**Background**

Small laboratories, workshops and technical colleges want to automate light handling, such as loading fixtures, moving samples and tending small machines. They run the equipment themselves and pay for its repairs. They need a six-axis modular robot arm for a bench, mid-priced: well above a hobby kit, well below an industrial robot.

**Goals**

- Reach 900 mm from the base's vertical axis to the tool face.
- Carry 3 kg at full reach, with the load's centre up to 100 mm in front of the tool face.
- Repeat a position within ±0.1 mm.
- Swing an outstretched load a quarter turn about the base in 2.5 s, and raise it from level to upright in 5 s.
- Turn base and tool at least 160° either way.
- Never drop the load when the stop button is pressed or the mains fails.
- Let a helper free a trapped person with all drives dead. A joint may then be left at any angle, after any number of turns, and the arm must know its pose when power returns.
- Let the owner exchange one failed joint on site, with hand tools, within an hour.

**Constraints**

- About 100 arms a year.
- Mass at most 26 kg, so that two people can lift it onto the bench.
- Dry indoor use at 10 to 35 °C, among people and fixtures.
- Tool face to ISO 9409-1-50-4-M6. The base takes six M8 screws on a 154 mm circle.
- A separate supply box gives 36 V DC, at most 410 W, which outlasts a mains failure by 0.1 s; a line that opens at once on a stop or a mains failure; and a battery-backed 24 V line for freeing people. Commands come over CAN.
- The maker has CNC machining, sheet metal work, 3D printing and an assembly hall, with regular suppliers for castings, mouldings, circuit boards, heat treatment and surface finishes.

# The design

**What 3 kg at full stretch asks of the joints**

The shoulder is the hard case. From its axis to the tool face I need 363 mm of upper arm, 404 mm of forearm and 118 mm of wrist, 885 mm in all. The payload gives 3 × 9.81 × 0.885 = 26 N m. The arm beyond the shoulder weighs an estimated 17 kg, with its centre about 0.4 m out, which adds 67 N m. Reaching top speed in a quarter of a second brings the 93 N m to about 113, and a load 100 mm in front of the tool face to about 117.

On the same basis the base needs about 25 N m, the elbow 53, the forearm roll 16, and the wrist pitch and tool roll less than 10.

**Joints side by side**

A fork at each joint would support it on both sides, but exchanging a joint would then mean opening two bearings. I choose six self-contained servos. Each is a cylinder with a branch at right angles, and a neighbouring unit plugs into that branch. The upper arm runs 203 mm beside the forearm, so two 135 mm cylinders pass with 203 − 135 = 68 mm between them.

The price is an offset wrist. It lies back in the upper arm's plane, so it stops the elbow short of a full fold, and the payload alone loads the forearm roll with 3 × 9.81 × 0.203 = 6 N m.

**Steppers and strain wave gears**

A planetary gear with 3 arc minutes of play would move the tool 0.8 mm at 908 mm, four times the 0.2 mm that ±0.1 mm allows. Strain wave gears avoid that. They also let the motors turn at no more than 60 × 120 / 6 = 1,200 rpm, where steppers still pull well. Servo motors would make the arm faster, but the brief's speeds don't need them and its price suffers.

One drive size for all joints fails both ways. The elbow's drive, rated at 67 N m, can't lift the shoulder's load. The shoulder's drive in the last three joints would add about 1.7 kg to each, and 32 N m at the shoulder, which then exceeds its own rating. So there are three sizes:

- Shoulder: NEMA 24, 160:1, rated 128 N m at 22°/s, against 117 needed.
- Base and elbow: NEMA 24, 100:1, rated 67 N m at 45°/s, against 25 and 53.
- Last three: NEMA 17, 120:1, 60°/s. The forearm roll has a longer motor rated at 24 N m against 16; the other two give 18 against less than 10.

Ratings are at most two thirds of the torque at which the motor falls out of step at top speed.

**One shell for three drives**

All six joints share housing, branch, cap and board. The largest gear sets the diameter: its 110 mm ring and a 3 mm rim make 116 mm, which passes the screw bosses at 117.5 mm inside a 135 mm skin. The wrist is therefore bulkier than its drive needs. I accept that for 600 equal housings a year and fewer spares.

The shoulder's motor is 76 mm long. In the common position its slip ring would end 6.4 mm past the underside of the board, so this drive stands 13 mm further out and has a coupling of its own.

**Bearings and bolted joints**

One crossed roller bearing per joint takes thrust and tilt. At the base the tilt is about 120 N m, or 2 × 120 / 0.0742 = 3.2 kN on a 60 × 90 × 13 bearing rated 24.3 kN. The lighter joints use 40 × 65 × 10: 2 × 53 / 0.052 = 2.0 kN against 10.6.

Eight M6 clamp each large output with 90 kN, and friction at 24 mm radius carries 90 × 0.15 × 24 = 324 N m, above the shoulder's peak of 277. Six M4 carry 65 N m in the small ones, against 52.

Between units, a 123.98 mm spigot enters a 124 mm socket and six radial M4 draw the two together. At about 4 kN each they give 6 × 4 × 0.15 × 62 = 223 N m of friction. That covers the shoulder's 117 at work only if the fit closes: H7 and h6 on these two sizes can leave 0.085 mm of play, and the pull lost in closing it has to be worked out. It doesn't cover the shoulder's peak; there the screws and a dowel take the rest, at most 277 / (6 × 0.062) = 745 N a screw.

**Stopping, freeing and knowing the pose**

A strain wave gear can be driven backwards, so a dead motor would drop the arm. A brake at the output would have to hold 96 N m. Behind the motor it sees 96 / 160 = 0.6 N m, and a thin spring-applied brake holds 1.3. The stop line opens a relay on every board that cuts the brake's coil. The motors keep holding for at least 0.15 s after a stop and 0.1 s after a mains failure, while the brake should shut in 25 ms. A socket in each cap takes a lead with two palm switches in series, which put that one brake on the 24 V line.

A tube fixed to the output runs back through the hollow motor shaft to an 18-bit absolute encoder. One step is 0.0014°, or 0.02 mm at full reach. It reads the true output, so lost motor steps show and no homing is needed.

**Power through turning joints**

A cable outside the arm catches on fixtures, and one led straight through a joint winds up when someone turns that joint by hand more than once. So the 4.5 mm bus runs inside, and joints one to five each have a slip ring on the encoder tube. Rotor, tube and cable turn as one. The bus has two 1.5 mm² cores for power and four of 0.2 mm² for CAN, stop and release. Short leads with loops let a cap lift off with its board connected.

**Metal from bar, covers from tube**

At 100 arms a year I avoid casting and moulding tools. Foot, housings, branches and caps are turned and milled in 6061, tumbled and black anodised. The housing's skin is 2 mm, with bosses only where screws go. Output hubs and flanges are 7075, clamp discs and seal nuts C45, and cable tubes stainless 304.

The links are bought carbon tubes, 104 × 100 mm and 192 g each; the same tube in aluminium would weigh about 340 g. They are bonded over 33 mm, where 280 N m gives 280,000 / (π × 50² × 33) = 1.1 MPa, and also dowelled and clamped. Bands and sleeves are cut from ABS tube, painted, and slit along the back so that they spring off sideways.

Motors, gears, brakes, bearings, seals, encoders, slip rings, connectors and the palm switches are bought.

**Building and exchanging a joint**

The drive is built aside: bearing and hub, gear, motor, brake, encoder, slip ring. It slides into the housing from the front, after the branch is on. Coupling and cap follow. Units are then joined from the base upward, each bus plug going in through the branch just before.

Most joints come off with six screws at each rim and their plugs. Two take longer. The base joint is screwed to the foot from below, and the forearm roll's output screws lie inside the forearm, so the wrist comes off first.

**Check against the brief**

- Reach: met, √(885² + 203²) = 908 mm against 900.
- Payload: met by calculation on every axis, with one speeding up at a time. The shoulder has the least to spare, 117 of 128 N m, and isn't proven until the arm is weighed; a start over 0.5 s would cut that to 96 + 21 / 2 = 107.
- Repeatability: to be tested. The encoder is fine enough; the flex of gears and joints is unmeasured.
- Speed: met by calculation, 90 / 45 + 0.25 = 2.25 s about the base against 2.5, and 90 / 22 + 0.25 = 4.3 s upward against 5, or 4.6 with the slower start.
- Turning range: met, 180° either way at base and tool against 160°.
- No drop on a stop: to be tested, brake timing above all.
- Freeing by hand: possible with the drives dead, but the helper needs an estimated 170 N to lift the arm at full reach; to be tested. A button in the shoulder's cap would keep one hand there, and if the other slipped, the arm would fall on the trapped person. So each cap has an M8 socket instead, and a 2 m lead with two pad switches in series comes in the box, to hang by the selector on the supply. It is plugged into the cap of the joint to be freed, and a pad is strapped to each palm, where the arm's press keeps it closed. Both hands lift, with 170 / 2 = 85 N each, and a slip of either shuts the brake. Each pad closes at 20 N, so the arm may sink a little before both hands bear it, and a helper who is pressed down has to pull a palm away; both are to be tested, and the second calls for pads that open again under a hard press.
- Any angle left by hand, and pose at power-up: met for the arm itself. A gripper's lead runs outside past the tool roll, which has no slip ring, and has to be unwound by hand.
- Exchange within an hour: to be tested; base and forearm roll are the doubtful ones.
- Mass: estimated at 20 to 23 kg against 26, to be weighed.
- Power: 315 W at the motor shafts, and an estimated 410 W with losses. That leaves no margin, so the controller must cap the six drives' sum; to be measured.
- Tool face, base holes, 36 V and CAN: met in size, with four M6 on 50 mm and six 9 mm holes on 154 mm. The H7 fits of the tool face's bore and pin hole aren't in the model yet and must be added.
- Environment: suited to dry rooms only, since the housings are vented. There are no fans, so temperature at 35 °C is to be tested.
- Among people: open. The base alone can move the tool at 0.908 × π / 4 = 0.71 m/s, and the other joints can add to that, so the force of a hit or pinch must be calculated, and speed and torque limited to suit.
- Volume: no piece that we make needs a casting or moulding tool, but the machine hours for 100 arms a year are still to be added up. Price: not costed.

design.py (build123d, millimetres) builds the pieces and their assembly, and ends with product, the parts list, where each made piece names the folder of its shop programs. Its other words: bodies: what moves as one, the first standing still; joins: how the copies of a body hold; joints: a tree, each at 0 in the pose drawn; couples: gears, screws, belts and cables; cables: drawn only; order: each copy with the way it comes from, and how far; show: about six seconds of the product at work; stands: false if it is held, hung or bolted down; mounted: what a wall, door or bench holds; yearly: how many are made in a year; spec: the ratings, loads, sizes and flows of such a product; drives: what moves each axis; tools: tool points with their payload; unit: two parts of one bought reducer or screw; tolerances: datums, sizes and fits that matter, by piece. Part 1 of 3:

FILE: design.py
"""Six-axis modular arm: six smart servos, each a stepper, a strain wave gear, a brake, an absolute encoder and a board in a mitred housing."""
import math
from collections import defaultdict, namedtuple
from types import SimpleNamespace as Sizes

from build123d import *


Ring = namedtuple("Ring", "r angles")  # a bolt circle: its radius, and the angle of each hole


def ring(r, count, start=0):
    return Ring(r, [start + k * 360 / count for k in range(count)])


# ---------------------------------------------------------------- sizes
# A servo's pieces share one origin, where its axis (z, toward the cap) crosses its branch's axis (x).

# Outside
R = 67.5  # housings, bands and sleeves
FRONT, REAR = 78, 88  # to the housing's output end, and to the cap's face
BRANCH = 81  # to the branch's rim
BAND, TOOL_BAND = 44, 40
LINK = 201  # a link, from rim to rim
LEAN, BEND = 45, 90
GAP = 0.5  # between covers that turn on each other
WINDOW_W, WINDOW_L = 20, 28  # in the sleeves, over the clamps
WINDOW_CORNER = 1.6  # the cutter's radius
SEAM, SEAM_SCREWS = 1, Ring(R - 0.1, [174, 186])  # along the back of each band and sleeve
VENT_W = 2.5
VENT_SAW, VENT_DEEP = 25, 6.5  # the slots are plunged with a slitting saw, so their ends slope inside

# Screws and fits. Cap screws are class 12.9, countersunk ones 10.9. All go in with medium thread locker; those that touch ABS have a nylon patch instead.
# Faces that carry a joint's torque are degreased. The seats of bearings, splines, motors and seals are H7, and a hub's seats are g6.
PITCH = {3: 0.5, 4: 0.7, 5: 0.8, 6: 1, 8: 1.25, 16: 1.5}
CLEAR = {3: 3.4, 4: 4.5, 5: 5.5, 6: 6.6, 8: 9}
HEAD = {3: 5.5, 4: 7, 5: 8.5, 6: 10, 8: 13}  # ISO 4762
COUNTERBORE = {3: 6.5}  # DIN 974-1
SUNK = {3: 6.72, 4: 8.96, 5: 11.2}  # ISO 10642
KEY = {3: 2.5, 4: 3, 5: 4, 6: 5, 8: 6}  # hexagon socket of a cap screw
PLAY, SPIGOT_PLAY, CAP_PLAY = 0.02, 0.09, 0.11  # off the radius of a pilot, of a spigot in a housing, and of the cap
RIM_PLAY = 0.01  # off the radius of an h6 spigot in a branch's H7 socket: the rim screws, tightened to 3.4 N m, clamp the two, and friction carries the link
FINE_PLAY = 0.005  # on the radius of the pilots that centre a motor and a flexspline
SLIP, TIGHT = 0.1, 0.02  # over a dowel, in the hole that it leaves; under it, in the hole that keeps it
NIP = 0.15  # stays open beside a clamped ring, so that the screws bear on the ring, which may be 0.1 thin
THREAD_SPARE = 1.3  # beyond a screw's tip
LEAD, EDGE = 0.5, 0.3  # a lead-in chamfer, a broken edge

# Housing
CAP_RIM = 6
CAP_SEAT, CASE_SEAT = 80, -70  # the shoulders that cap and gear case are screwed to
SEAT_R, BOSS_R = 65.5, 58.75
BOSS_END = 48  # the screw bosses reach to here from both ends
SCALLOP_R, SCALLOP_W = 58.8, 13
SCALLOPS = [(29, 50), *((a + 10, a + 50) for a in range(60, 300, 60)), (310, 331)]  # between the bosses; a wide pad stays under the branch
UNDERCUT_ARC, UNDERCUTS = (45, 315), [(BOSS_END, 70), (-57.5, -BOSS_END)]  # the five free bosses at each end stop behind their threads
CABLE_WINDOW = 80  # lets fingers through to the bus plug
VENTS, VENT_Z = ring(R, 6, 30), 74
CAP_SCREWS, CAP_THREAD = ring(62.5, 6), 7
CASE_SCREWS, CASE_THREAD = ring(62, 6), 9
CASE_HEAD_ROOM, CASE_HEAD_DEEP = 8, 4.2  # in the wall of the mouth, round each of these screws' heads
CASE_DOWEL, CAP_DOWEL = Ring(62, [14]), Ring(62, [-14])
SHORT_DOWEL_OUT, SHORT_DOWEL_DEEP = 4, 4.5

# Branch: its own z runs from the housing's axis to its rim, its x along the housing
MITRE_LAND = 0.5  # along the mitre and at its two points, in place of a feather edge
BRANCH_R = R + MITRE_LAND
SOCKET_R, SOCKET_FLOOR = 62, 71.5
EAR_R, TAB_BACK, TAB_EDGE, TAB_CORNER = 66, 64, 46.5, 6.5
SADDLE_X, SADDLE_Y = 53.5, 15  # four screws and a dowel
SADDLE_SCREWS = [(x, y) for x in (-SADDLE_X, SADDLE_X) for y in (-SADDLE_Y, SADDLE_Y)]
RIM_DOWEL = Ring(58.7, [180])  # each spigot has one hole for it, and so goes in one way only
COUPLING_DOWEL = Ring(RIM_DOWEL.r, [0])
RIM_NOTCH_W, RIM_NOTCH_L, RIM_NOTCH_R = 12, 11, 66.4  # round each screw's head, open to the rim
RIM_NOTCH_CORNER = 1.6  # the notches are milled from the rim, so their ends are square
RIM_SCREWS, RIM_IN, RIM_THREAD = ring(RIM_NOTCH_R, 6, 30), 5, 9
BRANCH_VENTS, BRANCH_VENT_IN = ring(BRANCH_R, 6), 5.5

# Cap
CAP_EDGE = 4
CAP_FLOOR, CAP_RIB, CAP_RIB_R = 86, 81.5, 47.5
CAP_POCKET_R, CAP_POCKETS = 51.5, [(a - 18, a + 18) for a in range(0, 360, 60)]
RIM_POCKET_R, RIM_POCKET_W, RIM_POCKETS = 60, 6, [*((a + 10, a + 50) for a in range(0, 300, 60)), (310, 337)]  # between its screws and its dowel
NOTCH_W, NOTCH_FLOOR = 8, 84.5
STANDOFFS = ring(52, 6, 30)
RELEASE, LAMP, PEEP = Ring(50, [-60]), (0, -39), 3.1
OPENING_CORNER = 1.6
POWER_X, POWER_Y, POWER_OPENING = -6.5, 15.2, (12, 24.5, 3.5)  # wide, long, keyed corners
DATA_X, DATA_OPENING = -27.7, (18.6, 50.5)
USB_X, USB_Y = -21, -38
USB_OPENING = [(-6, -9), (-6, 9), (2, 9), (7, 5), (7, -5), (2, -9)]

# Board and what stands on it
BOARD_R, BOARD_T, STANDOFF_H = 57, 1.6, 12
BOARD_TOP = CAP_RIB - STANDOFF_H
BOARD_Z = BOARD_TOP - BOARD_T
SOCKET_H = 18
XT90_PITCH, XT90_HOLE, VH_PITCH, VH_HOLE = 10.9, 3.2, 3.96, 1.7
USB_LEGS, USB_LEG = 7.3, 2
JACK_PEG_X, JACK_PEGS, JACK_PEG, HEADER_PEG = DATA_X - 1.75, 11.43, 3.45, 3
JACK = (DATA_OPENING[0] - 0.8, DATA_OPENING[1] - 0.8)
JACK_PITCH, JACK_MOUTH = JACK[1] / 2, (14, 21)
DRIVER, DRIVER_BODY, DRIVER_H, DRIVER_AMPS = (26, 0), (6.1, 14), 1.2, 10
PAD, PAD_FREE, PAD_T = (6, 10), 1, 0.7  # the thermal pad; its thickness as sold and as squeezed
POST_D, POST_RECESS = 12, 0.6
AXIS_HEADER, BRANCH_HEADER, MOTOR_HEADER, ENCODER_HEADER = (2.5, 38), (46, 0), (0, -43.5), (-46, 0)
BRAKE_HEADER = Ring(46, [115])
RELEASE_D, RELEASE_MOUTH = 10, (8, 8)  # the M8 socket for the lead that frees the brake; its mouth: across and deep
BUS_HEADER, MOTOR_SHELL = (12.7, 7.4, 9.9), (15.8, 8.5, 9.4)  # Micro-Fit+ and VH: wide, deep, high
ENCODER_SHELL, BRAKE_SHELL = (13.9, 4.5, 6), (5.9, 4.5, 6)  # PH
BUS_PLUG_OUT, LEAD_PLUG_OUT = 9, 2.5
BUS_D, BUS_BEND, LEAD_D, LEAD_BEND = 4.5, 14, 3.2, 11

# Drive
CASE_FLANGE, WAIST_WALL, RING_BACK, HOLE_FLOOR = 4, 3.5, 3, 1.8
RETAINER_SPIGOT = 2
CORD, CORD_GAP, CORD_ROOM = 1, 0.8, 1.45  # O-rings, squeezed 20%
TUBE_D, TUBE_BORE, TUBE_STOP, TUBE_PLAY = 8, 6, 1.5, 0.02  # ground to h6, and bonded down on a shoulder in the hub
CABLE_HOLE, BUSH_D, BUSH_BORE, BUSH_L = 12, 12.1, 4.6, 17  # squeezed into its hole, the bush grips the bus
BUSH_GRIP, BUSH_MOUTH = 10, 9  # beyond the grip, its bore flares for the bend
BUSH_COLLAR, BUSH_SEAT = (15, 2), (15.6, 1.7)  # across and thick: the hub shuts the collar in
BUSH_NOSE = (TUBE_BORE - 0.1, 4)  # across and long: it lines the hub's shoulder and the tube's end
HUB_BOSS = 1
KEEPER_THREAD, DOWEL_OUT, DOWEL_L = 7.8, 3, 18
MOTOR_LIFT, ADAPTER_PLATE, ADAPTER_RIM, SEAL_LEDGE = 7.5, 6.5, 3, 1.5
CAM_SUNK = 0.3  # the wave generator's face, under the circular spline's
OLDHAM_FLOAT, OLDHAM_PLAY = 0.25, 0.02  # how far a cam may stand off its shaft, and the play at the flanks of the slider's keys
OLDHAM_END = 0.1  # end play at each face of the slider and at the keeper, so that the cam is never pinched
OLDHAM_WALL, OLDHAM_KEEPER, OLDHAM_RING, OLDHAM_KEY = 2, 2, 4.5, 4  # the input hub's wall; beyond it, its keeper and the slider; the width of the slider's keys
NUT_D, NUT_FLATS, NUT_THREAD, NUT_PITCH, NUT_L = 18, 16, 12, 0.75, 5  # the seal nut; its seal lies beyond this length of thread
TUBE_SEAL, TUBE_BEARING = (TUBE_D, 14, 4), (TUBE_D, 16, 5)  # bore, outside, width; the bearing is a 688
BRAKE_L, BRAKE_PILOT, BRAKE_PILOT_H, BRAKE_THREAD = 14.5, 22, 1.5, 8
BRAKE_PLATE, BRAKE_DISC, BRAKE_AIR, BRAKE_HUB, BRAKE_SLEEVE = 2.5, 2, 0.15, (20, 9.5), 5.2  # the hub: across, and its end above the motor
MOUNT_T, MOUNT_BOSS, MOUNT_BORE = 4, 4, 14
ENCODER_D, ENCODER_H, ENCODER_PILOT, ENCODER_EAR, ENCODER_HUB, ENCODER_GAP = 36, 7, 2, 2.5, 14, 0.25
ENCODER_SCREWS, ENCODER_SET, ENCODER_SET_Z = ring(21.9, 2, 20), Ring(ENCODER_HUB / 2, [-20]), 2.5
SLIP_RING_D, SLIP_RING_LOW, SLIP_RING_H, SLIP_RING_LID = 36, 5.5, 12, 2  # it stands on two legs over the encoder
SLIP_RING_SCREWS, SLIP_RING_LEG, SLIP_RING_EAR = ring(ENCODER_SCREWS.r, 2, 90), 7, 8.5
SLIP_RING_SET_Z, SLIP_RING_LEAD_Z, TUBE_END = 9, 14.5, 12  # above the mount: its rotor's set screw, its stator's lead, and the cable tube's end

# The output bearings, with the sizes that follow from them
# The output bolts are tightened to 12 N m (M6) and 4.2 N m (M4). They clamp an inner ring with 90 and 36 kN, and so carry 324 and 65 N m by friction.
# The hub's shoulder takes that pull with 70 and 60 MPa of shear; a round relief at its root keeps it elastic.
HEAVY = Sizes(name="heavy", coupling="Heavy coupling", shift=0, bore=60, od=90, width=13, pitch=74.2, roller=4.9, kn=24.3, grams=(173, 127),
              face=-112, flange=8, seal=(70, 78, 5), ring_r=55, shoulder_r=34, shoulder_t=7, root=1.5, retainer=ring(49.5, 8), retainer_screw=(4, 12),
              bolts=ring(24, 8, 22.5), bolt=(6, 25), bolt_thread=10.4, keepers=ring(11, 2, 22.5), dowel=Ring(11, [112.5]), floor=6, windows=(ring(46.5, 6), 14))
LIGHT = Sizes(name="light", coupling="Light coupling", shift=0, bore=40, od=65, width=10, pitch=52, roller=3.8, kn=10.6, grams=(92.7, 67.3),
              face=-103, flange=7, seal=(50, 58, 4), ring_r=41, shoulder_r=23.5, shoulder_t=5, root=1, retainer=ring(36.5, 8), retainer_screw=(3, 10),
              bolts=ring(12, 6, 30), bolt=(4, 20), bolt_thread=8, keepers=ring(16.5, 2), dowel=Ring(16.5, [120]), floor=4, windows=(ring(41, 6), 24))
DEEP = Sizes(**vars(HEAVY) | dict(coupling="Deep coupling", shift=-13))  # the shoulder's stands further out, which leaves room for a brake behind its long motor
for b in (HEAVY, DEEP, LIGHT):
    b.face += b.shift
    b.z = b.face + b.flange  # the bearing's outer side
    b.back = b.z + b.width
    b.flange_end, b.retainer_back = b.z + RETAINER_SPIGOT, b.z - RETAINER_SPIGOT
    b.hub_end, b.mouth = b.flange_end + NIP, b.retainer_back + NIP
    b.retainer_face = b.z - b.seal[2] - 1
    b.root_at = b.bore / 2 + LEAD, b.back - b.root
    b.cup_face = b.back + b.shoulder_t + HUB_BOSS

# The motors are ordered with a hollow shaft that has two flats at each end and a threaded nose, with a pilot and four threads at the rear, and with a sealed front
# bearing that is locked both ways. It takes the wave generator's thrust: 175 N at most on a 6003, whose static rating is 3250 N, and 45 N on a 6802, with 1250 N.
NEMA24 = Sizes(frame=24, side=60, corner=4, holes=ring(50 / math.sqrt(2), 4, 45), pilot=38.1, pilot_h=1.6, flange=6, shaft=14, rotor=36, screw=(4, 12),
               bearing=6003, seal=(17, 23, 3), drag=0.03, brake=Sizes(name="heavy", torque=1.3, od=56, holes=ring(25, 4, 45), grams=(135, 25)))
NEMA17 = Sizes(frame=17, side=42.3, corner=4.5, holes=ring(31 / math.sqrt(2), 4, 45), pilot=22, pilot_h=2, flange=8, shaft=12, rotor=26, screw=(3, 8),
               bearing=6802, seal=(15, 21, 3), drag=0.02, brake=Sizes(name="light", torque=0.4, od=50, holes=ring(31 / math.sqrt(2), 4, 45), grams=(102, 18)))
SHAFT_BORE, SHAFT_FLAT, SHAFT_NOSE = 9, 0.5, 4.5
NEMA17_GRIP, NEMA17_THREAD = 3.5, 5.5
SUPPLY_VOLTS, DRIVER_DROP, ROTOR_TEETH = 36, 1, 50
STALL_SHARE = 2 / 3  # a drive is rated at no more than this much of its pull-out torque at top speed


def pull_out(s):
    """What a stepper gives at its joint's top speed before it falls out of step, in N m."""
    speed, constant = math.radians(s.speed * s.ratio), s.holding / (math.sqrt(2) * s.amps)
    impedance = math.hypot(s.ohms, ROTOR_TEETH * speed * s.millihenry / 1000)
    return constant * ((SUPPLY_VOLTS - DRIVER_DROP) / impedance - constant * speed * s.ohms / impedance**2)


# The three servos: gear set, motor and bearing. The room round each cup and the screws of its boss are those that its set asks for;
# they hold 460, 190 and 63 N m by friction
LARGE = Sizes(name="large", out=DEEP, motor=NEMA24, stack=76, holding=2.7, amps=5, ohms=0.42, millihenry=2.2, motor_grams=(930, 260), speed=22, ratio=160, efficiency=0.65,
              size=32, rated=137, od=110, w=14, pcd=100, length=37.8, room=86, boss=52, bore=26, cup_screws=ring(20, 8), cup_screw=(8, 20), d=5, gear_grams=(445, 178, 242, 11, 14),
              relief_r=41.5, disc=4, spline_l=20, adapter_l=30, windows=None)
STANDARD = Sizes(name="standard", out=HEAVY, motor=NEMA24, stack=65, holding=2.1, amps=5, ohms=0.35, millihenry=1.7, motor_grams=(750, 210), speed=45, ratio=100, efficiency=0.7,
                 size=25, rated=67, od=85, w=10, pcd=75, length=31.8, room=66, boss=40, bore=20, cup_screws=ring(15, 8), cup_screw=(6, 16), d=4, gear_grams=(210, 84, 108, 8, 10),
                 relief_r=41, disc=3, spline_l=16, adapter_l=25, windows=None)
LITE = Sizes(name="lite", out=LIGHT, motor=NEMA17, stack=48, holding=0.55, amps=2, ohms=1.4, millihenry=3, motor_grams=(280, 85), speed=60, ratio=120, efficiency=0.7,
             size=17, rated=24, od=60, w=6.5, pcd=54, length=27.9, room=45, boss=27.2, bore=11, cup_screws=ring(9.5, 6), cup_screw=(5, 12), d=3, gear_grams=(75, 30, 35, 4, 6),
             relief_r=29.3, disc=2.5, spline_l=12, adapter_l=20, windows=(ring(47, 6, 30), 20))
LONG_LITE = Sizes(**vars(LITE) | dict(stack=60, holding=0.65, amps=2.8, ohms=0.9, millihenry=1.9, motor_grams=(350, 110)))  # the forearm's roll carries the wrist off its axis
for s in (LARGE, STANDARD, LITE, LONG_LITE):
    s.build = "Long lite" if s is LONG_LITE else s.name.capitalize()  # names the pieces that go with the motor's length
    s.pd = s.size * 2.54  # pitch diameter of the teeth
    s.boss_t = round(0.084 * s.pd, 1)  # the flexspline's boss
    s.hub_top = s.out.cup_face + s.boss_t + s.disc - 0.5
    s.cup_r, s.cam_r = s.room / 2, round(s.pd / 2 + 0.9, 1)  # the room in which the cup flexes, and that over its rim
    s.top = s.out.cup_face + s.length
    s.seat = s.top - s.w  # the circular spline's seat
    s.cam_face, s.hub_r, s.key_h = s.top - CAM_SUNK, s.motor.shaft / 2 + OLDHAM_WALL, round(0.12 * s.w, 1)
    s.web_z, s.slider_z, s.collar_z = (s.seat + round(share * s.w, 1) for share in (0.15, 0.5, 0.72))  # along the input hub: keeper, the cam's web, slider, collar
    s.motor_z = s.top + MOTOR_LIFT
    s.seal_top = s.motor_z - s.motor.pilot_h - NIP
    s.motor_rear = s.motor_z + s.stack
    s.brake_rear = s.motor_rear + BRAKE_L
    s.encoder_z = s.brake_rear + MOUNT_T  # where the encoder's ears and the slip ring's legs stand
    s.tube_z = s.out.hub_end + TUBE_STOP
    s.tube_l = int(s.encoder_z + TUBE_END - s.tube_z)
    s.spline_holes = ring(s.pcd / 2, 12)
    s.adapter_screws = ring(s.pcd / 2, 4)  # these four go through adapter and spline
    s.spline_screws = Ring(s.pcd / 2, [a for a in s.spline_holes.angles if a % 90])
    s.head_room = round(HEAD[s.d] * 1.06, 1)
    s.cup_thread = round(s.cup_screw[1] - s.boss_t - s.disc + 1.5 * PITCH[s.cup_screw[0]], 1)
    s.spline_thread = round(s.adapter_l - MOTOR_LIFT - s.w + THREAD_SPARE, 1)
    s.peak, s.stall = (int((torque - s.motor.drag) * s.ratio * s.efficiency) for torque in (s.holding, pull_out(s)))  # at rest and at top speed, less the two seals' drag
    s.torque = min(int(STALL_SHARE * s.stall), s.rated)

# Couplings and links; under the covers
SPIGOT_R, SPIGOT_BORE_R, SPIGOT_L = SOCKET_R - RIM_PLAY, 55.5, 9
COVER_R, COVER_PLAY = 65.5, 0.2  # inside of a band or sleeve, and at its ends
COLLAR_R, COLLAR_T = COVER_R - GAP, 3  # the collar that butts on a branch's rim and backs a cover's end
COUPLING_R, LIP_W, LIP_H = 58.5, 3, 1.5
DEEP_BORE_R = DEEP.ring_r + 1  # the deep coupling reaches round the bearing's retainer
CARBON_OD, CARBON_ID, SLIT = 104, 100, 2
PLUG_R, PLUG_BORE_R, PLUG_END, PLUG_ROOT = CARBON_ID / 2 - 0.1, 48, 36, 5  # bonded with a 0.1 film of epoxy, which 280 N m load with 1.1 MPa; its root is this thick
NECK_R, NECK_BORE_R, NECK_FLOOR = 47, 43.5, 6  # of the forearm's fitting
CLAMP_R, CLAMP_BORE, CLAMP_Z, CLAMP_W = 55.5, CARBON_OD + 0.1, 14, 12
LINK_DOWEL, LINK_DOWEL_Z, LINK_DOWEL_L = Ring(65, [180]), CLAMP_Z + CLAMP_W / 2, 20  # through clamp, tube and plug: it places and clocks all three
PLUG_HOLES = ring(PLUG_R, 2)  # a tube fitting is bonded in either way round, as its link needs
LUG_TOP, LUG_HALF, LUG_SCREW, LUG_ROOT = 63.5, 8.5, 59.6, 1.6
BOSS_TOP, BOSS_HALF, BOSS_ROOT, BOSS_THREAD = COVER_R - 0.05, 11.5, 8.5, 6  # the clamp's boss, to which the sleeve is screwed
SLEEVE_SCREW_Z = [LINK_DOWEL_Z, LINK - LINK_DOWEL_Z]
CARRIER_R, CARRIER_BORE_R, CARRIER_L, CARRIER_SCREWS = COVER_R - 0.1, 58.5, 16, ring(62, 3, 90)  # the ring that carries a band
CARRIER_NOTCH, CARRIER_NOTCH_DEEP = 8, 4.5  # clear of the gear case's screws
BAND_SCREW_Z = -84.5

# Foot
FOOT_R, FOOT_RIM, FOOT_H, FOOT_TOP_R = 85.5, 7, 51, 66
SHOULDER_H = FOOT_H + 1 + FRONT
FOOT_BOLTS, POCKET_R, POCKET_FLARE = ring(77, 6, 30), 10.5, 22
FOOT_BORE_R, FOOT_RECESS_R, FOOT_FLOOR = 63.5, 63.5, 12
FOOT_SEAT = SHOULDER_H + HEAVY.face
FOOT_POCKET_R, FOOT_POCKET_W, FOOT_POCKET_DEEP = 73, 13, 15  # in the underside, between the bolts
FOOT_POCKETS = [(a - 12.5, a + 12.5) for a in (0, 60, 120, 240, 300)]
INLET, INLET_Z = Ring(74.5, [180]), 21  # the base connector lies level in the back of the cone, so its plug and lead stay 28 under the shoulder's sweep
INLET_SPOT, INLET_D, INLET_THREAD, INLET_DEEP = 26, 16, 15, 17.5
INLET_IN, INLET_OUT, INLET_HEX = 8, 20, (19, 6)
INLET_SLOT, INLET_SLOT_W = (52, 58), 10  # takes the bus down through the floor, clear of the turning gear case
FOOT_TURN = -60  # turns the connector away from the arm's work

# Tool face to ISO 9409-1-50-4-M6
TOOL_R, TOOL_BORE, TOOL_BORE_DEEP, TOOL_DISC = 31.5, 31.5, 10, 2
TOOL_SPIGOT = 6.5  # the 63 h8 rim stands this far out of the disc that closes the band
TOOL_SCREWS, TOOL_THREAD, TOOL_DOWEL, TOOL_DOWEL_DEEP = ring(25, 4, 45), 9, Ring(25, [0]), 7
TOOL_Z = -FRONT - TOOL_BAND

UP = (Align.CENTER, Align.CENTER, Align.MIN)
DOWN = (Align.CENTER, Align.CENTER, Align.MAX)


# ---------------------------------------------------------------- helpers
def polar(r, angle):
    return r * math.cos(math.radians(angle)), r * math.sin(math.radians(angle))


def spots(circle):
    return [polar(circle.r, a) for a in circle.angles]


def over(circle, z):
    """Places on a face that looks toward +z."""
    return [Pos(x, y, z) for x, y in spots(circle)]


def under(circle, z):
    """Places on a face that looks toward -z."""
    return [Pos(x, y, z) * Rot(180, 0, 0) for x, y in spots(circle)]


def around(circle, z):
    """Places on a round face, looking outward."""
    return [Rot(0, 0, a) * Pos(circle.r, 0, z) * Rot(0, 90, 0) for a in circle.angles]


def chamfered(corners):
    """Corners (r, z) or (r, z, chamfer) of a half section, as plain points."""
    points = []
    for k, (r, z, *size) in enumerate(corners):
        if not size:
            points.append((r, z))
            continue
        for r1, z1, *_ in (corners[k - 1], corners[(k + 1) % len(corners)]):
            share = size[0] / math.hypot(r1 - r, z1 - z)
            points.append((r + (r1 - r) * share, z + (z1 - z) * share))
    return points


def half_section(corners):
    with BuildSketch(Plane.XZ) as sketch:
        with BuildLine():
            Polyline(*chamfered(corners), close=True)
        make_face()
    return sketch.sketch


def arc_slots(r, spans, z, width=SCALLOP_W):
    with BuildSketch(Plane.XY.offset(z)) as sketch:
        for a, b in spans:
            with BuildLine(mode=Mode.PRIVATE) as middle:
                CenterArc((0, 0), r, a, b - a)
            SlotArc(middle.edge(), width)
    return sketch.sketch


def drilled_deep(d, thread):
    return thread + 2 * PITCH[d]


def tapped(d, thread):
    """A blind tapped hole at each place: the thread, and the core hole below it."""
    Hole(d / 2, thread)
    Hole((d - PITCH[d]) / 2, drilled_deep(d, thread))


def countersunk(d, deep):
    CounterSinkHole(CLEAR[d] / 2, SUNK[d] / 2, deep, 90)


def saw_centres(vents):
    return Ring(vents.r + VENT_SAW / 2 - VENT_DEEP, vents.angles)


# ---------------------------------------------------------------- a servo's shell
HOUSING_SECTION = [(R, -FRONT, EDGE), (R, REAR - CAP_RIM, 0.2), (SEAT_R, REAR - CAP_RIM, EDGE), (SEAT_R, CAP_SEAT), (BOSS_R, CAP_SEAT, EDGE), (BOSS_R, BOSS_END), (SEAT_R, BOSS_END),
                   (SEAT_R, -BOSS_END), (BOSS_R, -BOSS_END), (BOSS_R, CASE_SEAT, LEAD), (SEAT_R, CASE_SEAT), (SEAT_R, -FRONT, LEAD)]
BRANCH_FRAME = Rot(0, 90, 0)
UNDERCUT_R = SCALLOP_R + SCALLOP_W / 2


def make_housing():
    with BuildPart() as housing:
        revolve(half_section(HOUSING_SECTION), Axis.Z)
        extrude(arc_slots(SCALLOP_R, SCALLOPS, CASE_SEAT), CAP_SEAT - CASE_SEAT, dir=(0, 0, 1), mode=Mode.SUBTRACT)
        for low, high in UNDERCUTS:
            with Locations(Rot(0, 0, UNDERCUT_ARC[0]) * Pos(0, 0, low)):
                Cylinder(UNDERCUT_R, high - low, UNDERCUT_ARC[1] - UNDERCUT_ARC[0], align=None, mode=Mode.SUBTRACT)
        with Locations(*over(CAP_SCREWS, CAP_SEAT)):
            tapped(3, CAP_THREAD)
        with Locations(*under(CASE_SCREWS, CASE_SEAT)):
            tapped(4, CASE_THREAD)
        with Locations(*under(CASE_SCREWS, -FRONT)):
            Hole(CASE_HEAD_ROOM / 2, CASE_HEAD_DEEP)
        with Locations(*under(CASE_DOWEL, CASE_SEAT), *over(CAP_DOWEL, CAP_SEAT)):
            Hole((3 - TIGHT) / 2, SHORT_DOWEL_DEEP)
        with Locations(*over(saw_centres(VENTS), VENT_Z)):
            Cylinder(VENT_SAW / 2, VENT_W, mode=Mode.SUBTRACT)
        with Locations(BRANCH_FRAME * Pos(0, 0, R)):  # under the branch
            Hole(CABLE_WINDOW / 2, 20)
            with Locations(*SADDLE_SCREWS):
                Hole(2.5, 20)
            with Locations((SADDLE_X, 0)):
                Hole((4 - TIGHT) / 2, 20)
    return housing.part


BRANCH_SECTION = [(BRANCH_R, 0), (BRANCH_R, BRANCH, MITRE_LAND), (SOCKET_R, BRANCH, LEAD), (SOCKET_R, SOCKET_FLOOR), (TAB_EDGE - 1, SOCKET_FLOOR), (TAB_EDGE - 1, TAB_BACK), (EAR_R, TAB_BACK), (EAR_R, 0)]
OPENING_R = SOCKET_R - 0.5


def make_branch():
    with BuildPart() as branch:
        revolve(half_section(BRANCH_SECTION), Axis.Z)
        with BuildSketch(Plane.XY.offset(TAB_BACK)) as opening:  # two tabs stay, for the saddle's screws
            Circle(OPENING_R)
            Rectangle(2 * TAB_EDGE, 3 * R, mode=Mode.INTERSECT)
            fillet(opening.vertices().filter_by(lambda v: abs(v.Y) > 1), TAB_CORNER)
        extrude(amount=SOCKET_FLOOR - TAB_BACK, mode=Mode.SUBTRACT)
        with Locations(Rot(0, 90, 0)):  # the saddle
            Cylinder(R, 3 * R, mode=Mode.SUBTRACT)
        with BuildSketch(Plane.XZ):  # the mitre
            Polygon((0, 0), (-BRANCH, BRANCH), (-BRANCH, -1), (BRANCH, -1), (BRANCH, BRANCH), align=None)
        extrude(amount=BRANCH, both=True, mode=Mode.SUBTRACT)
        with Locations((0, 0, SOCKET_FLOOR)):
            with Locations(*SADDLE_SCREWS):
                countersunk(5, 10)
            with Locations((SADDLE_X, 0)):
                Hole((4 + SLIP) / 2, 8)
            with Locations(*spots(RIM_DOWEL)):
                Hole((3 - TIGHT) / 2, 8)
        with BuildSketch(Plane.XY.offset(BRANCH)):  # notches for the screws' heads
            with PolarLocations(RIM_NOTCH_R + RIM_NOTCH_W / 2, len(RIM_SCREWS.angles), RIM_SCREWS.angles[0]):
                RectangleRounded(RIM_NOTCH_W, RIM_NOTCH_W, RIM_NOTCH_CORNER)
        extrude(amount=-RIM_NOTCH_L, mode=Mode.SUBTRACT)
        with Locations(*around(RIM_SCREWS, BRANCH - RIM_IN)):
            countersunk(4, 7)
        with Locations(*over(saw_centres(BRANCH_VENTS), BRANCH - BRANCH_VENT_IN)):
            Cylinder(VENT_SAW / 2, VENT_W, mode=Mode.SUBTRACT)
    return branch.part


CAP_SECTION = [(0, REAR), (R, REAR), (R, REAR - CAP_RIM, 0.2), (SEAT_R - CAP_PLAY, REAR - CAP_RIM), (SEAT_R - CAP_PLAY, CAP_SEAT, LEAD), (BOSS_R, CAP_SEAT), (BOSS_R, CAP_RIB),
               (CAP_RIB_R, CAP_RIB), (CAP_RIB_R, CAP_FLOOR), (0, CAP_FLOOR)]


def xt90_outline(wide, long, key):
    """The keyed outline of an XT90, its narrow end toward +y."""
    x, y = wide / 2, long / 2
    return [(-x, -y), (x, -y), (x, y - key), (x - key, y), (key - x, y), (-x, y - key)]


def cap_openings():
    """The corners of the two power openings, the data opening and the USB opening, counter-clockwise."""
    power = [[(POWER_X + way * x, way * (POWER_Y + y)) for x, y in xt90_outline(*POWER_OPENING)] for way in (1, -1)]
    data = [(DATA_X + i * DATA_OPENING[0] / 2, j * DATA_OPENING[1] / 2) for i, j in ((-1, -1), (1, -1), (1, 1), (-1, 1))]
    return [*power, data, [(USB_X + x, USB_Y + y) for x, y in reversed(USB_OPENING)]]


def make_cap():
    with BuildPart() as cap:
        revolve(half_section(CAP_SECTION), Axis.Z)
        fillet(cap.edges().group_by(Axis.Z)[-1].filter_by(GeomType.CIRCLE), CAP_EDGE)
        extrude(arc_slots(CAP_POCKET_R, CAP_POCKETS, CAP_SEAT), CAP_FLOOR - CAP_SEAT, dir=(0, 0, 1), mode=Mode.SUBTRACT)
        extrude(arc_slots(RIM_POCKET_R, RIM_POCKETS, CAP_SEAT, RIM_POCKET_W), CAP_FLOOR - CAP_SEAT, dir=(0, 0, 1), mode=Mode.SUBTRACT)
        with BuildSketch(Plane.XY.offset(NOTCH_FLOOR)):  # notches for the screws' heads
            with PolarLocations(CAP_SCREWS.r + NOTCH_W, len(CAP_SCREWS.angles)):
                SlotCenterToCenter(2 * NOTCH_W, NOTCH_W)
        extrude(amount=CAP_RIM, mode=Mode.SUBTRACT)
        with BuildSketch(Plane.XY.offset(REAR)) as openings:
            for corners in cap_openings():
                Polygon(*corners, align=None)
            fillet(openings.vertices(), OPENING_CORNER)
        extrude(amount=CAP_SEAT - REAR, mode=Mode.SUBTRACT)
        with Locations(*over(CAP_SCREWS, REAR)):
            Hole(CLEAR[3] / 2)
        with Locations(*over(STANDOFFS, REAR)):
            CounterSinkHole(1.5, 2, 10, 90)
        with Locations((*LAMP, REAR)):
            Hole(PEEP / 2)
        with Locations(*over(RELEASE, REAR)):
            Hole(RELEASE_D / 2 + 0.4)
        with Locations(*under(CAP_DOWEL, CAP_SEAT)):
            Hole((3 + SLIP) / 2, SHORT_DOWEL_DEEP)
        with Locations((*DRIVER, CAP_FLOOR)):  # the heat post's seat
            Hole(POST_D / 2 + 0.1, POST_RECESS)
    return cap.part


CARRIER_TOP = CASE_SEAT - CASE_FLANGE
CARRIER_SECTION = [(r, z, LEAD) for r, z in ((CARRIER_BORE_R, CARRIER_TOP), (CARRIER_R, CARRIER_TOP), (CARRIER_R, CARRIER_TOP - CARRIER_L), (CARRIER_BORE_R, CARRIER_TOP - CARRIER_L))]


def make_band_carrier():  # stands out of the housing's mouth, on the gear case
    with BuildPart() as carrier:
        revolve(half_section(CARRIER_SECTION), Axis.Z)
        with Locations(*over(CARRIER_SCREWS, CARRIER_TOP)):
            Hole(CLEAR[3] / 2, CARRIER_L)
        with BuildSketch(Plane.XY.offset(CARRIER_TOP)):
            with PolarLocations(CASE_SCREWS.r, len(CASE_SCREWS.angles)):
                Rectangle(2 * CARRIER_NOTCH, CARRIER_NOTCH)
        extrude(amount=-CARRIER_NOTCH_DEEP, mode=Mode.SUBTRACT)
        with Locations(*around(Ring(CARRIER_R, SEAM_SCREWS.angles), BAND_SCREW_Z)):
            Hole(1.5, 8)
    return carrier.part


def cover_section(low, high):
    return [(R, low, EDGE), (R, high, EDGE), (COVER_R, high, EDGE), (COVER_R, low, EDGE)]


def seam(*screws_z):
    """A cover is slit along its back and screwed down on both sides of the slit. Without its screws it springs off sideways, with the arm left whole."""
    Box(R + 1, SEAM, 3 * LINK, align=(Align.MAX, Align.CENTER, Align.CENTER), mode=Mode.SUBTRACT)
    for z in screws_z:
        with Locations(*around(SEAM_SCREWS, z)):
            countersunk(3, 4)


def band(length):
    with BuildPart() as cover:
        revolve(half_section(cover_section(-FRONT - length + GAP, -FRONT - COVER_PLAY)), Axis.Z)
        seam(BAND_SCREW_Z)
    return cover.part


def make_band():
    return band(BAND)


def make_tool_band():  # ends behind the tool face, so that a wide tool clears it
    return band(TOOL_BAND)


def make_control_board():
    with BuildPart() as board:
        Cylinder(BOARD_R, BOARD_T, align=UP)
        with Locations(*over(STANDOFFS, 0)):
            Hole(1.6)
        with Locations((POWER_X, POWER_Y), (POWER_X, -POWER_Y)), GridLocations(0, XT90_PITCH, 1, 2):
            Hole(XT90_HOLE / 2)
        with Locations((JACK_PEG_X, JACK_PITCH / 2), (JACK_PEG_X, -JACK_PITCH / 2)), GridLocations(0, JACK_PEGS, 1, 2):
            Hole(JACK_PEG / 2)
        with Locations((USB_X, USB_Y)), GridLocations(0, USB_LEGS, 1, 2):
            Hole(USB_LEG / 2)
        with Locations(AXIS_HEADER):
            Hole(HEADER_PEG / 2)
        with Locations(MOTOR_HEADER), GridLocations(VH_PITCH, 0, 4, 1):
            Hole(VH_HOLE / 2)
    return board.part


POST_H = CAP_FLOOR + POST_RECESS - BOARD_TOP - DRIVER_H - PAD_T
POST_SECTION = [(0, 0), (POST_D / 2, 0, EDGE), (POST_D / 2, POST_H, EDGE), (0, POST_H)]


def make_heat_post():  # takes the driver's heat to the cap
    with BuildPart() as post:
        revolve(half_section(POST_SECTION), Axis.Z)
    return post.part


# ---------------------------------------------------------------- a servo's drive
def case_waist(s):
    """The thin wall round the cup: its outside radius, and where it begins and ends."""
    land = s.seat - drilled_deep(s.d, s.spline_thread) - HOLE_FLOOR
    return max(s.relief_r, s.cup_r) + WAIST_WALL, s.out.back + RING_BACK, land if s.out is DEEP else CASE_SEAT - CASE_FLANGE


def case_section(s):
    b, lip, flange = s.out, s.seat + s.w / 2, CASE_SEAT - CASE_FLANGE
    (waist, low, high), rim, step = case_waist(s), s.od / 2 + ADAPTER_RIM, lip + NIP - CORD_GAP
    body = [(waist, high), (rim, high, EDGE), (rim, flange)] if high < flange else [(waist, flange)]
    land = s.seat - drilled_deep(s.d, s.spline_thread) - HOLE_FLOOR if s.relief_r > s.cup_r else low
    return [(b.od / 2 + CORD_ROOM, b.mouth), (b.ring_r, b.mouth, LEAD), (b.ring_r, low), (waist, low), *body, (SEAT_R - SPIGOT_PLAY, flange), (SEAT_R - SPIGOT_PLAY, CASE_SEAT, LEAD),
            (rim, CASE_SEAT), (rim, lip, EDGE), (s.od / 2 + CORD_ROOM, lip), (s.od / 2 + CORD_ROOM, step), (s.od / 2, step, EDGE), (s.od / 2, s.seat), (s.cup_r, s.seat, EDGE), (s.cup_r, land),
            (s.relief_r, land), (s.relief_r, b.back), (b.od / 2, b.back), (b.od / 2, b.retainer_back + CORD_GAP, EDGE), (b.od / 2 + CORD_ROOM, b.retainer_back + CORD_GAP)]


def retainer_thread(b):
    return b.retainer_screw[1] - (b.retainer_back - b.retainer_face) + 1


def gear_case(s):
    """Holds the output bearing and the circular spline in line, and is screwed into the housing. Its holes round the grease room are blind."""
    b = s.out
    with BuildPart() as case:
        revolve(half_section(case_section(s)), Axis.Z)
        with Locations(*over(s.spline_holes, s.seat)):
            tapped(s.d, s.spline_thread)
        with Locations(*under(b.retainer, b.mouth)):
            tapped(b.retainer_screw[0], retainer_thread(b))
        with Locations(*over(CASE_SCREWS, CASE_SEAT)):
            Hole(CLEAR[4] / 2, CASE_FLANGE)
        with Locations(*over(CARRIER_SCREWS, CASE_SEAT)):
            Hole(1.5, CASE_FLANGE)
        with Locations(*over(CASE_DOWEL, CASE_SEAT)):
            Hole((3 + SLIP) / 2, CASE_FLANGE)
        if s.windows:
            with Locations(*over(s.windows[0], CASE_SEAT)):
                Hole(s.windows[1] / 2, CASE_FLANGE)
    return case.part


def hub_section(s):
    b, bore = s.out, TUBE_BORE / 2
    return [(bore, b.hub_end, EDGE), (b.bore / 2, b.hub_end, LEAD), (b.bore / 2, b.back, LEAD), (b.shoulder_r, b.back), (b.shoulder_r, b.back + b.shoulder_t, EDGE), (s.boss / 2, b.back + b.shoulder_t),
            (s.boss / 2, b.cup_face), (s.bore / 2 - FINE_PLAY, b.cup_face), (s.bore / 2 - FINE_PLAY, s.hub_top, EDGE), (bore, s.hub_top)]


TUBE_SEAT_R = (TUBE_D + TUBE_PLAY) / 2


def dowel_deep(b):
    return DOWEL_L - DOWEL_OUT - (b.hub_end - b.face) + 0.5


def output_hub(s):
    """Sits in the bearing's inner ring; the flexspline is screwed to one side, the next link to the other. Its holes are blind, so no grease gets out."""
    b = s.out
    with BuildPart() as hub:
        with BuildSketch(Plane.XZ):
            Polygon(*chamfered(hub_section(s)), align=None)
            with Locations(b.root_at):  # the relief at the shoulder's root
                Circle(b.root, mode=Mode.SUBTRACT)
        revolve(axis=Axis.Z)
        with Locations((0, 0, s.hub_top)):
            CounterSinkHole(TUBE_SEAT_R, TUBE_SEAT_R + EDGE, s.hub_top - s.tube_z, 90)
        with Locations(*over(s.cup_screws, b.cup_face)):
            tapped(s.cup_screw[0], s.cup_thread)
        with Locations(*under(b.bolts, b.hub_end)):
            tapped(b.bolt[0], b.bolt_thread)
        with Locations(*under(b.keepers, b.hub_end)):
            tapped(3, KEEPER_THREAD)
        with Locations(*under(b.dowel, b.hub_end)):
            Hole((3 - TIGHT) / 2, dowel_deep(b))
    return hub.part


def flange_section(b):
    seat, floor = BUSH_SEAT[0] / 2, b.hub_end - BUSH_SEAT[1]
    return [(CABLE_HOLE / 2, b.face, LEAD), (b.seal[0] / 2, b.face, LEAD), (b.seal[0] / 2, b.z, EDGE), (b.bore / 2 - PLAY, b.z), (b.bore / 2 - PLAY, b.flange_end, LEAD),
            (seat, b.flange_end, EDGE), (seat, floor), (CABLE_HOLE / 2, floor, LEAD)]


def output_flange(b):
    """Clamps the inner ring, runs in the lip seal, and is the servo's output face."""
    with BuildPart() as flange:
        revolve(half_section(flange_section(b)), Axis.Z)
        with Locations(*under(b.bolts, b.face)):
            Hole(CLEAR[b.bolt[0]] / 2)
        with Locations(*under(b.keepers, b.face)):
            countersunk(3, 12)
        with Locations(*under(b.dowel, b.face)):
            Hole((3 + SLIP) / 2)
    return flange.part


def retainer_section(b):
    seal_r, floor, bore = b.seal[1] / 2, b.retainer_face + b.seal[2], b.pitch / 2 + 0.5
    return [(seal_r, b.retainer_face, LEAD), (b.ring_r, b.retainer_face, EDGE), (b.ring_r, b.retainer_back), (b.od / 2 - PLAY, b.retainer_back), (b.od / 2 - PLAY, b.z, LEAD), (bore, b.z), (bore, floor), (seal_r, floor)]


def bearing_retainer(b):
    """Clamps the outer ring and carries the lip seal."""
    with BuildPart() as retainer:
        revolve(half_section(retainer_section(b)), Axis.Z)
        with Locations(*under(b.retainer, b.retainer_face)):
            countersunk(b.retainer_screw[0], 6)
    return retainer.part


def disc_section(s):
    low = s.out.cup_face + s.boss_t
    return [(s.bore / 2, low, EDGE), (s.boss / 2, low, LEAD), (s.boss / 2, low + s.disc, EDGE), (s.bore / 2, low + s.disc)]


def clamp_disc(s):
    with BuildPart() as disc:
        revolve(half_section(disc_section(s)), Axis.Z)
        with Locations(*over(s.cup_screws, s.out.cup_face)):
            Hole(CLEAR[s.cup_screw[0]] / 2)
    return disc.part


def adapter_section(s):
    skirt, rim, roof, pilot = s.top - s.w / 2 + NIP, s.od / 2 + ADAPTER_RIM, s.motor_z - ADAPTER_PLATE, s.motor.pilot / 2 + FINE_PLAY
    seal_r, ledge = s.motor.seal[1] / 2, s.seal_top - s.motor.seal[2]
    floor = [(seal_r + LEAD, s.seal_top)] if s.motor is NEMA24 else []
    return [(s.od / 2, skirt, EDGE), (rim, skirt, EDGE), (rim, s.motor_z, LEAD), (pilot, s.motor_z, LEAD), (pilot, s.seal_top), *floor, (seal_r, s.seal_top - LEAD), (seal_r, ledge),
            (seal_r - SEAL_LEDGE, ledge), (seal_r - SEAL_LEDGE, roof), (s.cam_r, roof), (s.cam_r, s.top), (s.od / 2, s.top)]


def motor_adapter(s):
    """Centres the motor on the circular spline and closes the grease room with a seal on its shaft. Flange sealant goes on the motor's face and under the heads of the screws through this piece."""
    with BuildPart() as adapter:
        revolve(half_section(adapter_section(s)), Axis.Z)
        with Locations(*over(s.adapter_screws, s.motor_z)):
            Hole(CLEAR[s.d] / 2)
        with Locations(*under(s.spline_screws, s.top)):  # room for the heads of the spline's own screws
            Hole(s.head_room / 2, s.d + 0.5)
        if s.motor is NEMA24:
            with Locations(*over(s.motor.holes, s.motor_z)):
                Hole(2)
        else:
            with Locations(*under(s.motor.holes, s.top)):
                CounterBoreHole(CLEAR[3] / 2, COUNTERBORE[3] / 2, s.motor_z - NEMA17_GRIP - s.top, 12)
    return adapter.part


NUT_END = -NUT_L - TUBE_SEAL[2]
NUT_SECTION = [(NUT_THREAD / 2, 0, EDGE), (NUT_D / 2, 0, EDGE), (NUT_D / 2, NUT_END, EDGE), (TUBE_SEAL[1] / 2, NUT_END, EDGE), (TUBE_SEAL[1] / 2, -NUT_L), (NUT_THREAD / 2, -NUT_L)]


def make_seal_nut():
    """Draws the wave generator's input hub against the shaft's shoulder, and carries the seal that shuts the gap between shaft and cable tube.
    The shaft's flats carry the torque, both ways; the nut goes on with high-strength thread locker."""
    with BuildPart() as nut:
        revolve(half_section(NUT_SECTION), Axis.Z)
        with GridLocations(NUT_FLATS + NUT_D, 0, 2, 1):
            Box(NUT_D, NUT_D, NUT_L, align=DOWN, mode=Mode.SUBTRACT)
    return nut.part


def cable_tube(s):
    """Takes the output's angle back to the encoder and the slip ring, and the bus through the running motor. Its far end runs in a ball bearing."""
    with BuildPart() as tube:
        revolve(half_section([(TUBE_BORE / 2, 0, 0.2), (TUBE_D / 2, 0, EDGE), (TUBE_D / 2, s.tube_l, EDGE), (TUBE_BORE / 2, s.tube_l, 0.2)]), Axis.Z)
    return tube.part


MOUNT_FLOOR = MOUNT_T - ENCODER_PILOT - NIP
MOUNT_LEDGE = MOUNT_FLOOR - TUBE_BEARING[2]


def mount_section(brake):
    boss, recess, seat = BRAKE_PILOT / 2 - PLAY, ENCODER_D / 2 + PLAY, TUBE_BEARING[1] / 2
    return [(MOUNT_BORE / 2, -MOUNT_BOSS), (boss, -MOUNT_BOSS, LEAD), (boss, 0), (brake.od / 2, 0, EDGE), (brake.od / 2, MOUNT_T, EDGE), (recess, MOUNT_T, EDGE), (recess, MOUNT_FLOOR),
            (seat, MOUNT_FLOOR, EDGE), (seat, MOUNT_LEDGE), (MOUNT_BORE / 2, MOUNT_LEDGE)]


def encoder_mount(brake):
    """Lies on the brake's back. The seats of the encoder and of the cable tube's bearing are bored in one chucking."""
    with BuildPart() as mount:
        revolve(half_section(mount_section(brake)), Axis.Z)
        with Locations(*over(brake.holes, MOUNT_T)):
            Hole(CLEAR[3] / 2)
        with Locations(*over(ENCODER_SCREWS, MOUNT_T), *over(SLIP_RING_SCREWS, MOUNT_T)):
            Hole(1.5)
    return mount.part


def make_large_gear_case():
    return gear_case(LARGE)


def make_standard_gear_case():
    return gear_case(STANDARD)


def make_lite_gear_case():
    return gear_case(LITE)


def make_large_output_hub():
    return output_hub(LARGE)


def make_standard_output_hub():
    return output_hub(STANDARD)


def make_lite_output_hub():
    return output_hub(LITE)


def make_large_clamp_disc():
    return clamp_disc(LARGE)


def make_standard_clamp_disc():
    return clamp_disc(STANDARD)


def make_lite_clamp_disc():
    return clamp_disc(LITE)


def make_large_motor_adapter():
    return motor_adapter(LARGE)


def make_standard_motor_adapter():
    return motor_adapter(STANDARD)


def make_lite_motor_adapter():
    return motor_adapter(LITE)


def make_large_cable_tube():
    return cable_tube(LARGE)


def make_standard_cable_tube():
    return cable_tube(STANDARD)


def make_lite_cable_tube():
    return cable_tube(LITE)


def make_long_lite_cable_tube():
    return cable_tube(LONG_LITE)


def make_heavy_encoder_mount():
    return encoder_mount(NEMA24.brake)


def make_light_encoder_mount():
    return encoder_mount(NEMA17.brake)


def make_heavy_output_flange():
    return output_flange(HEAVY)


def make_light_output_flange():
    return output_flange(LIGHT)


def make_heavy_bearing_retainer():
    return bearing_retainer(HEAVY)


def make_light_bearing_retainer():
    return bearing_retainer(LIGHT)


# ---------------------------------------------------------------- what is screwed to an output
RIM_Z = -FRONT - BAND  # where the next branch or link begins


def output_seat(b, z, hole=CABLE_HOLE):
    """The corners of the seat that centres a piece on an output flange, from the axis outward."""
    r = b.seal[0] / 2 + PLAY
    return [(hole / 2, z, EDGE), (r, z), (r, z + LIP_H, EDGE), (r + LIP_W, z + LIP_H), (r + LIP_W, z)]


def output_holes(b, z):
    with Locations(*over(b.bolts, z)):
        Hole(CLEAR[b.bolt[0]] / 2)
    with Locations(*over(b.dowel, z)):
        Hole((3 + SLIP) / 2, DOWEL_OUT + 0.3)


def coupling_section(b):
    floor, end = b.face - b.floor, RIM_Z - SPIGOT_L
    spigot = [(COLLAR_R, RIM_Z + COLLAR_T, EDGE), (COLLAR_R, RIM_Z), (SPIGOT_R, RIM_Z), (SPIGOT_R, end, LEAD)]
    if b is DEEP:  # its floor is the spigot's end
        return [*output_seat(b, b.face)[:3], (DEEP_BORE_R, b.face + LIP_H), (DEEP_BORE_R, RIM_Z + COLLAR_T, LEAD), *spigot, (CABLE_HOLE / 2, floor, EDGE)]
    return [*output_seat(b, b.face), (COUPLING_R, b.face, LEAD), (COUPLING_R, RIM_Z + COLLAR_T), *spigot, (SPIGOT_BORE_R, end, EDGE), (SPIGOT_BORE_R, floor), (CABLE_HOLE / 2, floor, EDGE)]

def coupling(b):  # joins an output to the next servo's branch
    with BuildPart() as dish:
        revolve(half_section(coupling_section(b)), Axis.Z)
        output_holes(b, b.face)
        with Locations(*over(b.windows[0], b.face + LIP_H)):
            Hole(b.windows[1] / 2, b.floor + LIP_H)
        with Locations(*around(Ring(SPIGOT_R, RIM_SCREWS.angles), RIM_Z - RIM_IN)):
            tapped(4, RIM_THREAD)
        with Locations(*under(COUPLING_DOWEL, RIM_Z - SPIGOT_L)):
            Hole((3 + SLIP) / 2, SHORT_DOWEL_OUT)
    return dish.part


def make_heavy_coupling():
    return coupling(HEAVY)


def make_deep_coupling():
    return coupling(DEEP)


def make_light_coupling():
    return coupling(LIGHT)


FOOT_SECTION = [*output_seat(HEAVY, FOOT_SEAT)[:3], (FOOT_BORE_R, FOOT_SEAT + LIP_H), (FOOT_BORE_R, FOOT_H, LEAD), (FOOT_TOP_R, FOOT_H, LEAD), (FOOT_R, FOOT_RIM), (FOOT_R, 0, 1),
                (FOOT_RECESS_R, 0, LEAD), (FOOT_RECESS_R, FOOT_FLOOR), (CABLE_HOLE / 2, FOOT_FLOOR, 1)]
INLET_SEAT = around(INLET, INLET_Z)[0]


def pocket_flank():
    """One flank of the pocket on +x: where it leaves the round end, and a point beyond the rim."""
    x, y = polar(POCKET_R, 90 + POCKET_FLARE)
    run = polar(22, POCKET_FLARE)
    return (FOOT_BOLTS.r + x, y), (FOOT_BOLTS.r + x + run[0], y + run[1])


def make_foot():
    (x0, y0), (x1, y1) = pocket_flank()
    with BuildPart() as foot:
        revolve(half_section(FOOT_SECTION), Axis.Z)
        with BuildSketch(mode=Mode.PRIVATE) as pocket:
            with BuildLine():
                Polyline((x0, -y0), (x1, -y1), (x1, y1), (x0, y0))
                ThreePointArc((x0, y0), (FOOT_BOLTS.r - POCKET_R, 0), (x0, -y0))
            make_face()
        with BuildSketch(Plane.XY.offset(FOOT_RIM)):
            for angle in FOOT_BOLTS.angles:
                add(pocket.sketch, rotation=angle)
        extrude(amount=FOOT_H, mode=Mode.SUBTRACT)
        with Locations(*over(FOOT_BOLTS, FOOT_RIM)):  # M8 to the table
            Hole(CLEAR[8] / 2)
        output_holes(HEAVY, FOOT_SEAT)
        with Locations(INLET_SEAT):
            Cylinder(INLET_SPOT / 2, INLET_OUT, align=UP, mode=Mode.SUBTRACT)
            Hole(INLET_D / 2, INLET_THREAD)
            Hole((INLET_D - PITCH[INLET_D]) / 2, INLET_DEEP)
        with BuildSketch(Plane.XY.offset(FOOT_FLOOR)):
            with Locations(polar(sum(INLET_SLOT) / 2, INLET.angles[0])):
                SlotCenterToCenter(INLET_SLOT[1] - INLET_SLOT[0], INLET_SLOT_W)
        extrude(amount=INLET_Z - FOOT_FLOOR, mode=Mode.SUBTRACT)
        extrude(arc_slots(FOOT_POCKET_R, FOOT_POCKETS, 0, FOOT_POCKET_W), FOOT_POCKET_DEEP, dir=(0, 0, 1), mode=Mode.SUBTRACT)
    return foot.part


DISC_Z = TOOL_Z + TOOL_SPIGOT
TOOL_SECTION = [*output_seat(LIGHT, LIGHT.face, TUBE_BORE), (TOOL_R, LIGHT.face, EDGE), (TOOL_R, DISC_Z + TOOL_DISC), (COLLAR_R, DISC_Z + TOOL_DISC, EDGE), (COLLAR_R, DISC_Z, EDGE),
                (TOOL_R, DISC_Z), (TOOL_R, TOOL_Z, LEAD), (TOOL_BORE / 2, TOOL_Z, LEAD), (TOOL_BORE / 2, TOOL_Z + TOOL_BORE_DEEP), (TUBE_BORE / 2, TOOL_Z + TOOL_BORE_DEEP, EDGE)]


def make_tool_plate():
    with BuildPart() as plate:
        revolve(half_section(TOOL_SECTION), Axis.Z)
        output_holes(LIGHT, LIGHT.face)
        with Locations(*under(TOOL_SCREWS, TOOL_Z)):
            tapped(6, TOOL_THREAD)
        with Locations(*under(TOOL_DOWEL, TOOL_Z)):
            Hole(3, TOOL_DOWEL_DEEP)
    return plate.part


# ---------------------------------------------------------------- links: z runs from a rim into the link, x toward the windows
FITTING_SECTION = [(SPIGOT_BORE_R, -SPIGOT_L, EDGE), (SPIGOT_R, -SPIGOT_L, LEAD), (SPIGOT_R, 0), (COLLAR_R, 0), (COLLAR_R, COLLAR_T, LEAD), (PLUG_R, COLLAR_T), (PLUG_R, PLUG_END, 1),
                   (PLUG_BORE_R, PLUG_END, EDGE), (PLUG_BORE_R, COLLAR_T - PLUG_ROOT), (SPIGOT_BORE_R, COLLAR_T - PLUG_ROOT)]


def make_tube_fitting():  # its spigot enters a branch, its plug the tube
    with BuildPart() as fitting:
        revolve(half_section(FITTING_SECTION), Axis.Z)
        with Locations(*around(Ring(SPIGOT_R, RIM_SCREWS.angles), -RIM_IN)):
            Hole(2, 8)
        with Locations(*around(PLUG_HOLES, LINK_DOWEL_Z)):
            Hole((4 + SLIP) / 2, 4)
        with Locations(*under(RIM_DOWEL, -SPIGOT_L)):
            Hole((3 + SLIP) / 2, SHORT_DOWEL_OUT)
    return fitting.part


OUTPUT_FITTING_SECTION = [*output_seat(LIGHT, LIGHT.face), (NECK_R, LIGHT.face, LEAD), (NECK_R, RIM_Z + COLLAR_T), (COLLAR_R, RIM_Z + COLLAR_T, LEAD), (COLLAR_R, RIM_Z - COLLAR_T, LEAD),
                          (PLUG_R, RIM_Z - COLLAR_T), (PLUG_R, RIM_Z - PLUG_END, 1), (PLUG_BORE_R, RIM_Z - PLUG_END, EDGE), (PLUG_BORE_R, RIM_Z - PLUG_ROOT), (NECK_BORE_R, RIM_Z - PLUG_ROOT, EDGE),
                          (NECK_BORE_R, LIGHT.face - NECK_FLOOR), (CABLE_HOLE / 2, LIGHT.face - NECK_FLOOR, EDGE)]


def make_output_fitting():  # joins the forearm's tube to the fourth servo's output
    with BuildPart() as fitting:
        revolve(half_section(OUTPUT_FITTING_SECTION), Axis.Z)
        output_holes(LIGHT, LIGHT.face)
        with Locations(*around(Ring(PLUG_R, LINK_DOWEL.angles), RIM_Z - LINK_DOWEL_Z)):
            Hole((4 + SLIP) / 2, 4)
    return fitting.part


def make_tube_clamp():
    with BuildPart() as clamp:
        with BuildSketch() as outline:
            Circle(CLAMP_R)
            Rectangle(LUG_TOP, 2 * LUG_HALF, align=(Align.MIN, Align.CENTER))
            Rectangle(R, 2 * BOSS_HALF, align=(Align.MAX, Align.CENTER))
            Circle(BOSS_TOP, mode=Mode.INTERSECT)
            fillet(outline.vertices().filter_by(lambda v: 0 < v.X < CLAMP_R and abs(v.Y) > 1), LUG_ROOT)
            fillet(outline.vertices().filter_by(lambda v: -CLAMP_R < v.X < 0 and abs(v.Y) > 1), BOSS_ROOT)
            Circle(CLAMP_BORE / 2, mode=Mode.SUBTRACT)
        extrude(amount=CLAMP_W)
        chamfer(clamp.edges().filter_by(GeomType.CIRCLE).filter_by(lambda edge: edge.is_closed), LEAD)
        Box(R, SLIT, CLAMP_W, align=(Align.MIN, Align.CENTER, Align.MIN), mode=Mode.SUBTRACT)
        with Locations(*around(Ring(BOSS_TOP, LINK_DOWEL.angles), CLAMP_W / 2)):
            Hole((4 - TIGHT) / 2, LINK_DOWEL_L)
        with Locations(Pos(LUG_SCREW, 0, CLAMP_W / 2) * Rot(90, 0, 0)):
            Hole(2, LUG_HALF)
            Cylinder(CLEAR[4] / 2, LUG_HALF, align=DOWN, mode=Mode.SUBTRACT)
        with Locations(*around(Ring(BOSS_TOP, SEAM_SCREWS.angles), CLAMP_W / 2)):
            tapped(3, BOSS_THREAD)
    return clamp.part


def make_sleeve():
    with BuildPart() as sleeve:
        revolve(half_section(cover_section(COVER_PLAY, LINK - COVER_PLAY)), Axis.Z)
        with BuildSketch(Plane.YZ):  # windows over the clamps
            with Locations((0, 0), (0, LINK)):
                RectangleRounded(WINDOW_W, 2 * WINDOW_L, WINDOW_CORNER)
        extrude(amount=R, mode=Mode.SUBTRACT)
        seam(*SLEEVE_SCREW_Z)
    return sleeve.part


# ---------------------------------------------------------------- bought parts
def make_link_tube():  # its maker cuts, slits and drills it
    with BuildPart() as tube:
        with Locations((0, 0, COLLAR_T)):
            Cylinder(CARBON_OD / 2, LINK - 2 * COLLAR_T, align=UP)
        Hole(CARBON_ID / 2)
        with Locations((CARBON_OD / 2, 0, 0), (CARBON_OD / 2, 0, LINK)):
            Box(8, SLIT, 2 * PLUG_END + 4, mode=Mode.SUBTRACT)
        with Locations(*(place for z in SLEEVE_SCREW_Z for place in around(Ring(CARBON_OD / 2, LINK_DOWEL.angles), z))):
            Hole((4 + SLIP) / 2, 4)
    return tube.part


def hexagon_socket(z, key, deep):
    with BuildSketch(Plane.XY.offset(z - deep)) as sketch:
        RegularPolygon(key / 2, 6, major_radius=False)
    return sketch.sketch


def make_cap_screw(d, length):
    with BuildPart() as screw:
        revolve(half_section([(0, -length), (d / 2, -length, 0.12 * d), (d / 2, 0), (HEAD[d] / 2, 0), (HEAD[d] / 2, d, 0.1 * d), (0, d)]), Axis.Z)
        extrude(hexagon_socket(d, KEY[d], 0.55 * d), d, mode=Mode.SUBTRACT)
    return screw.part
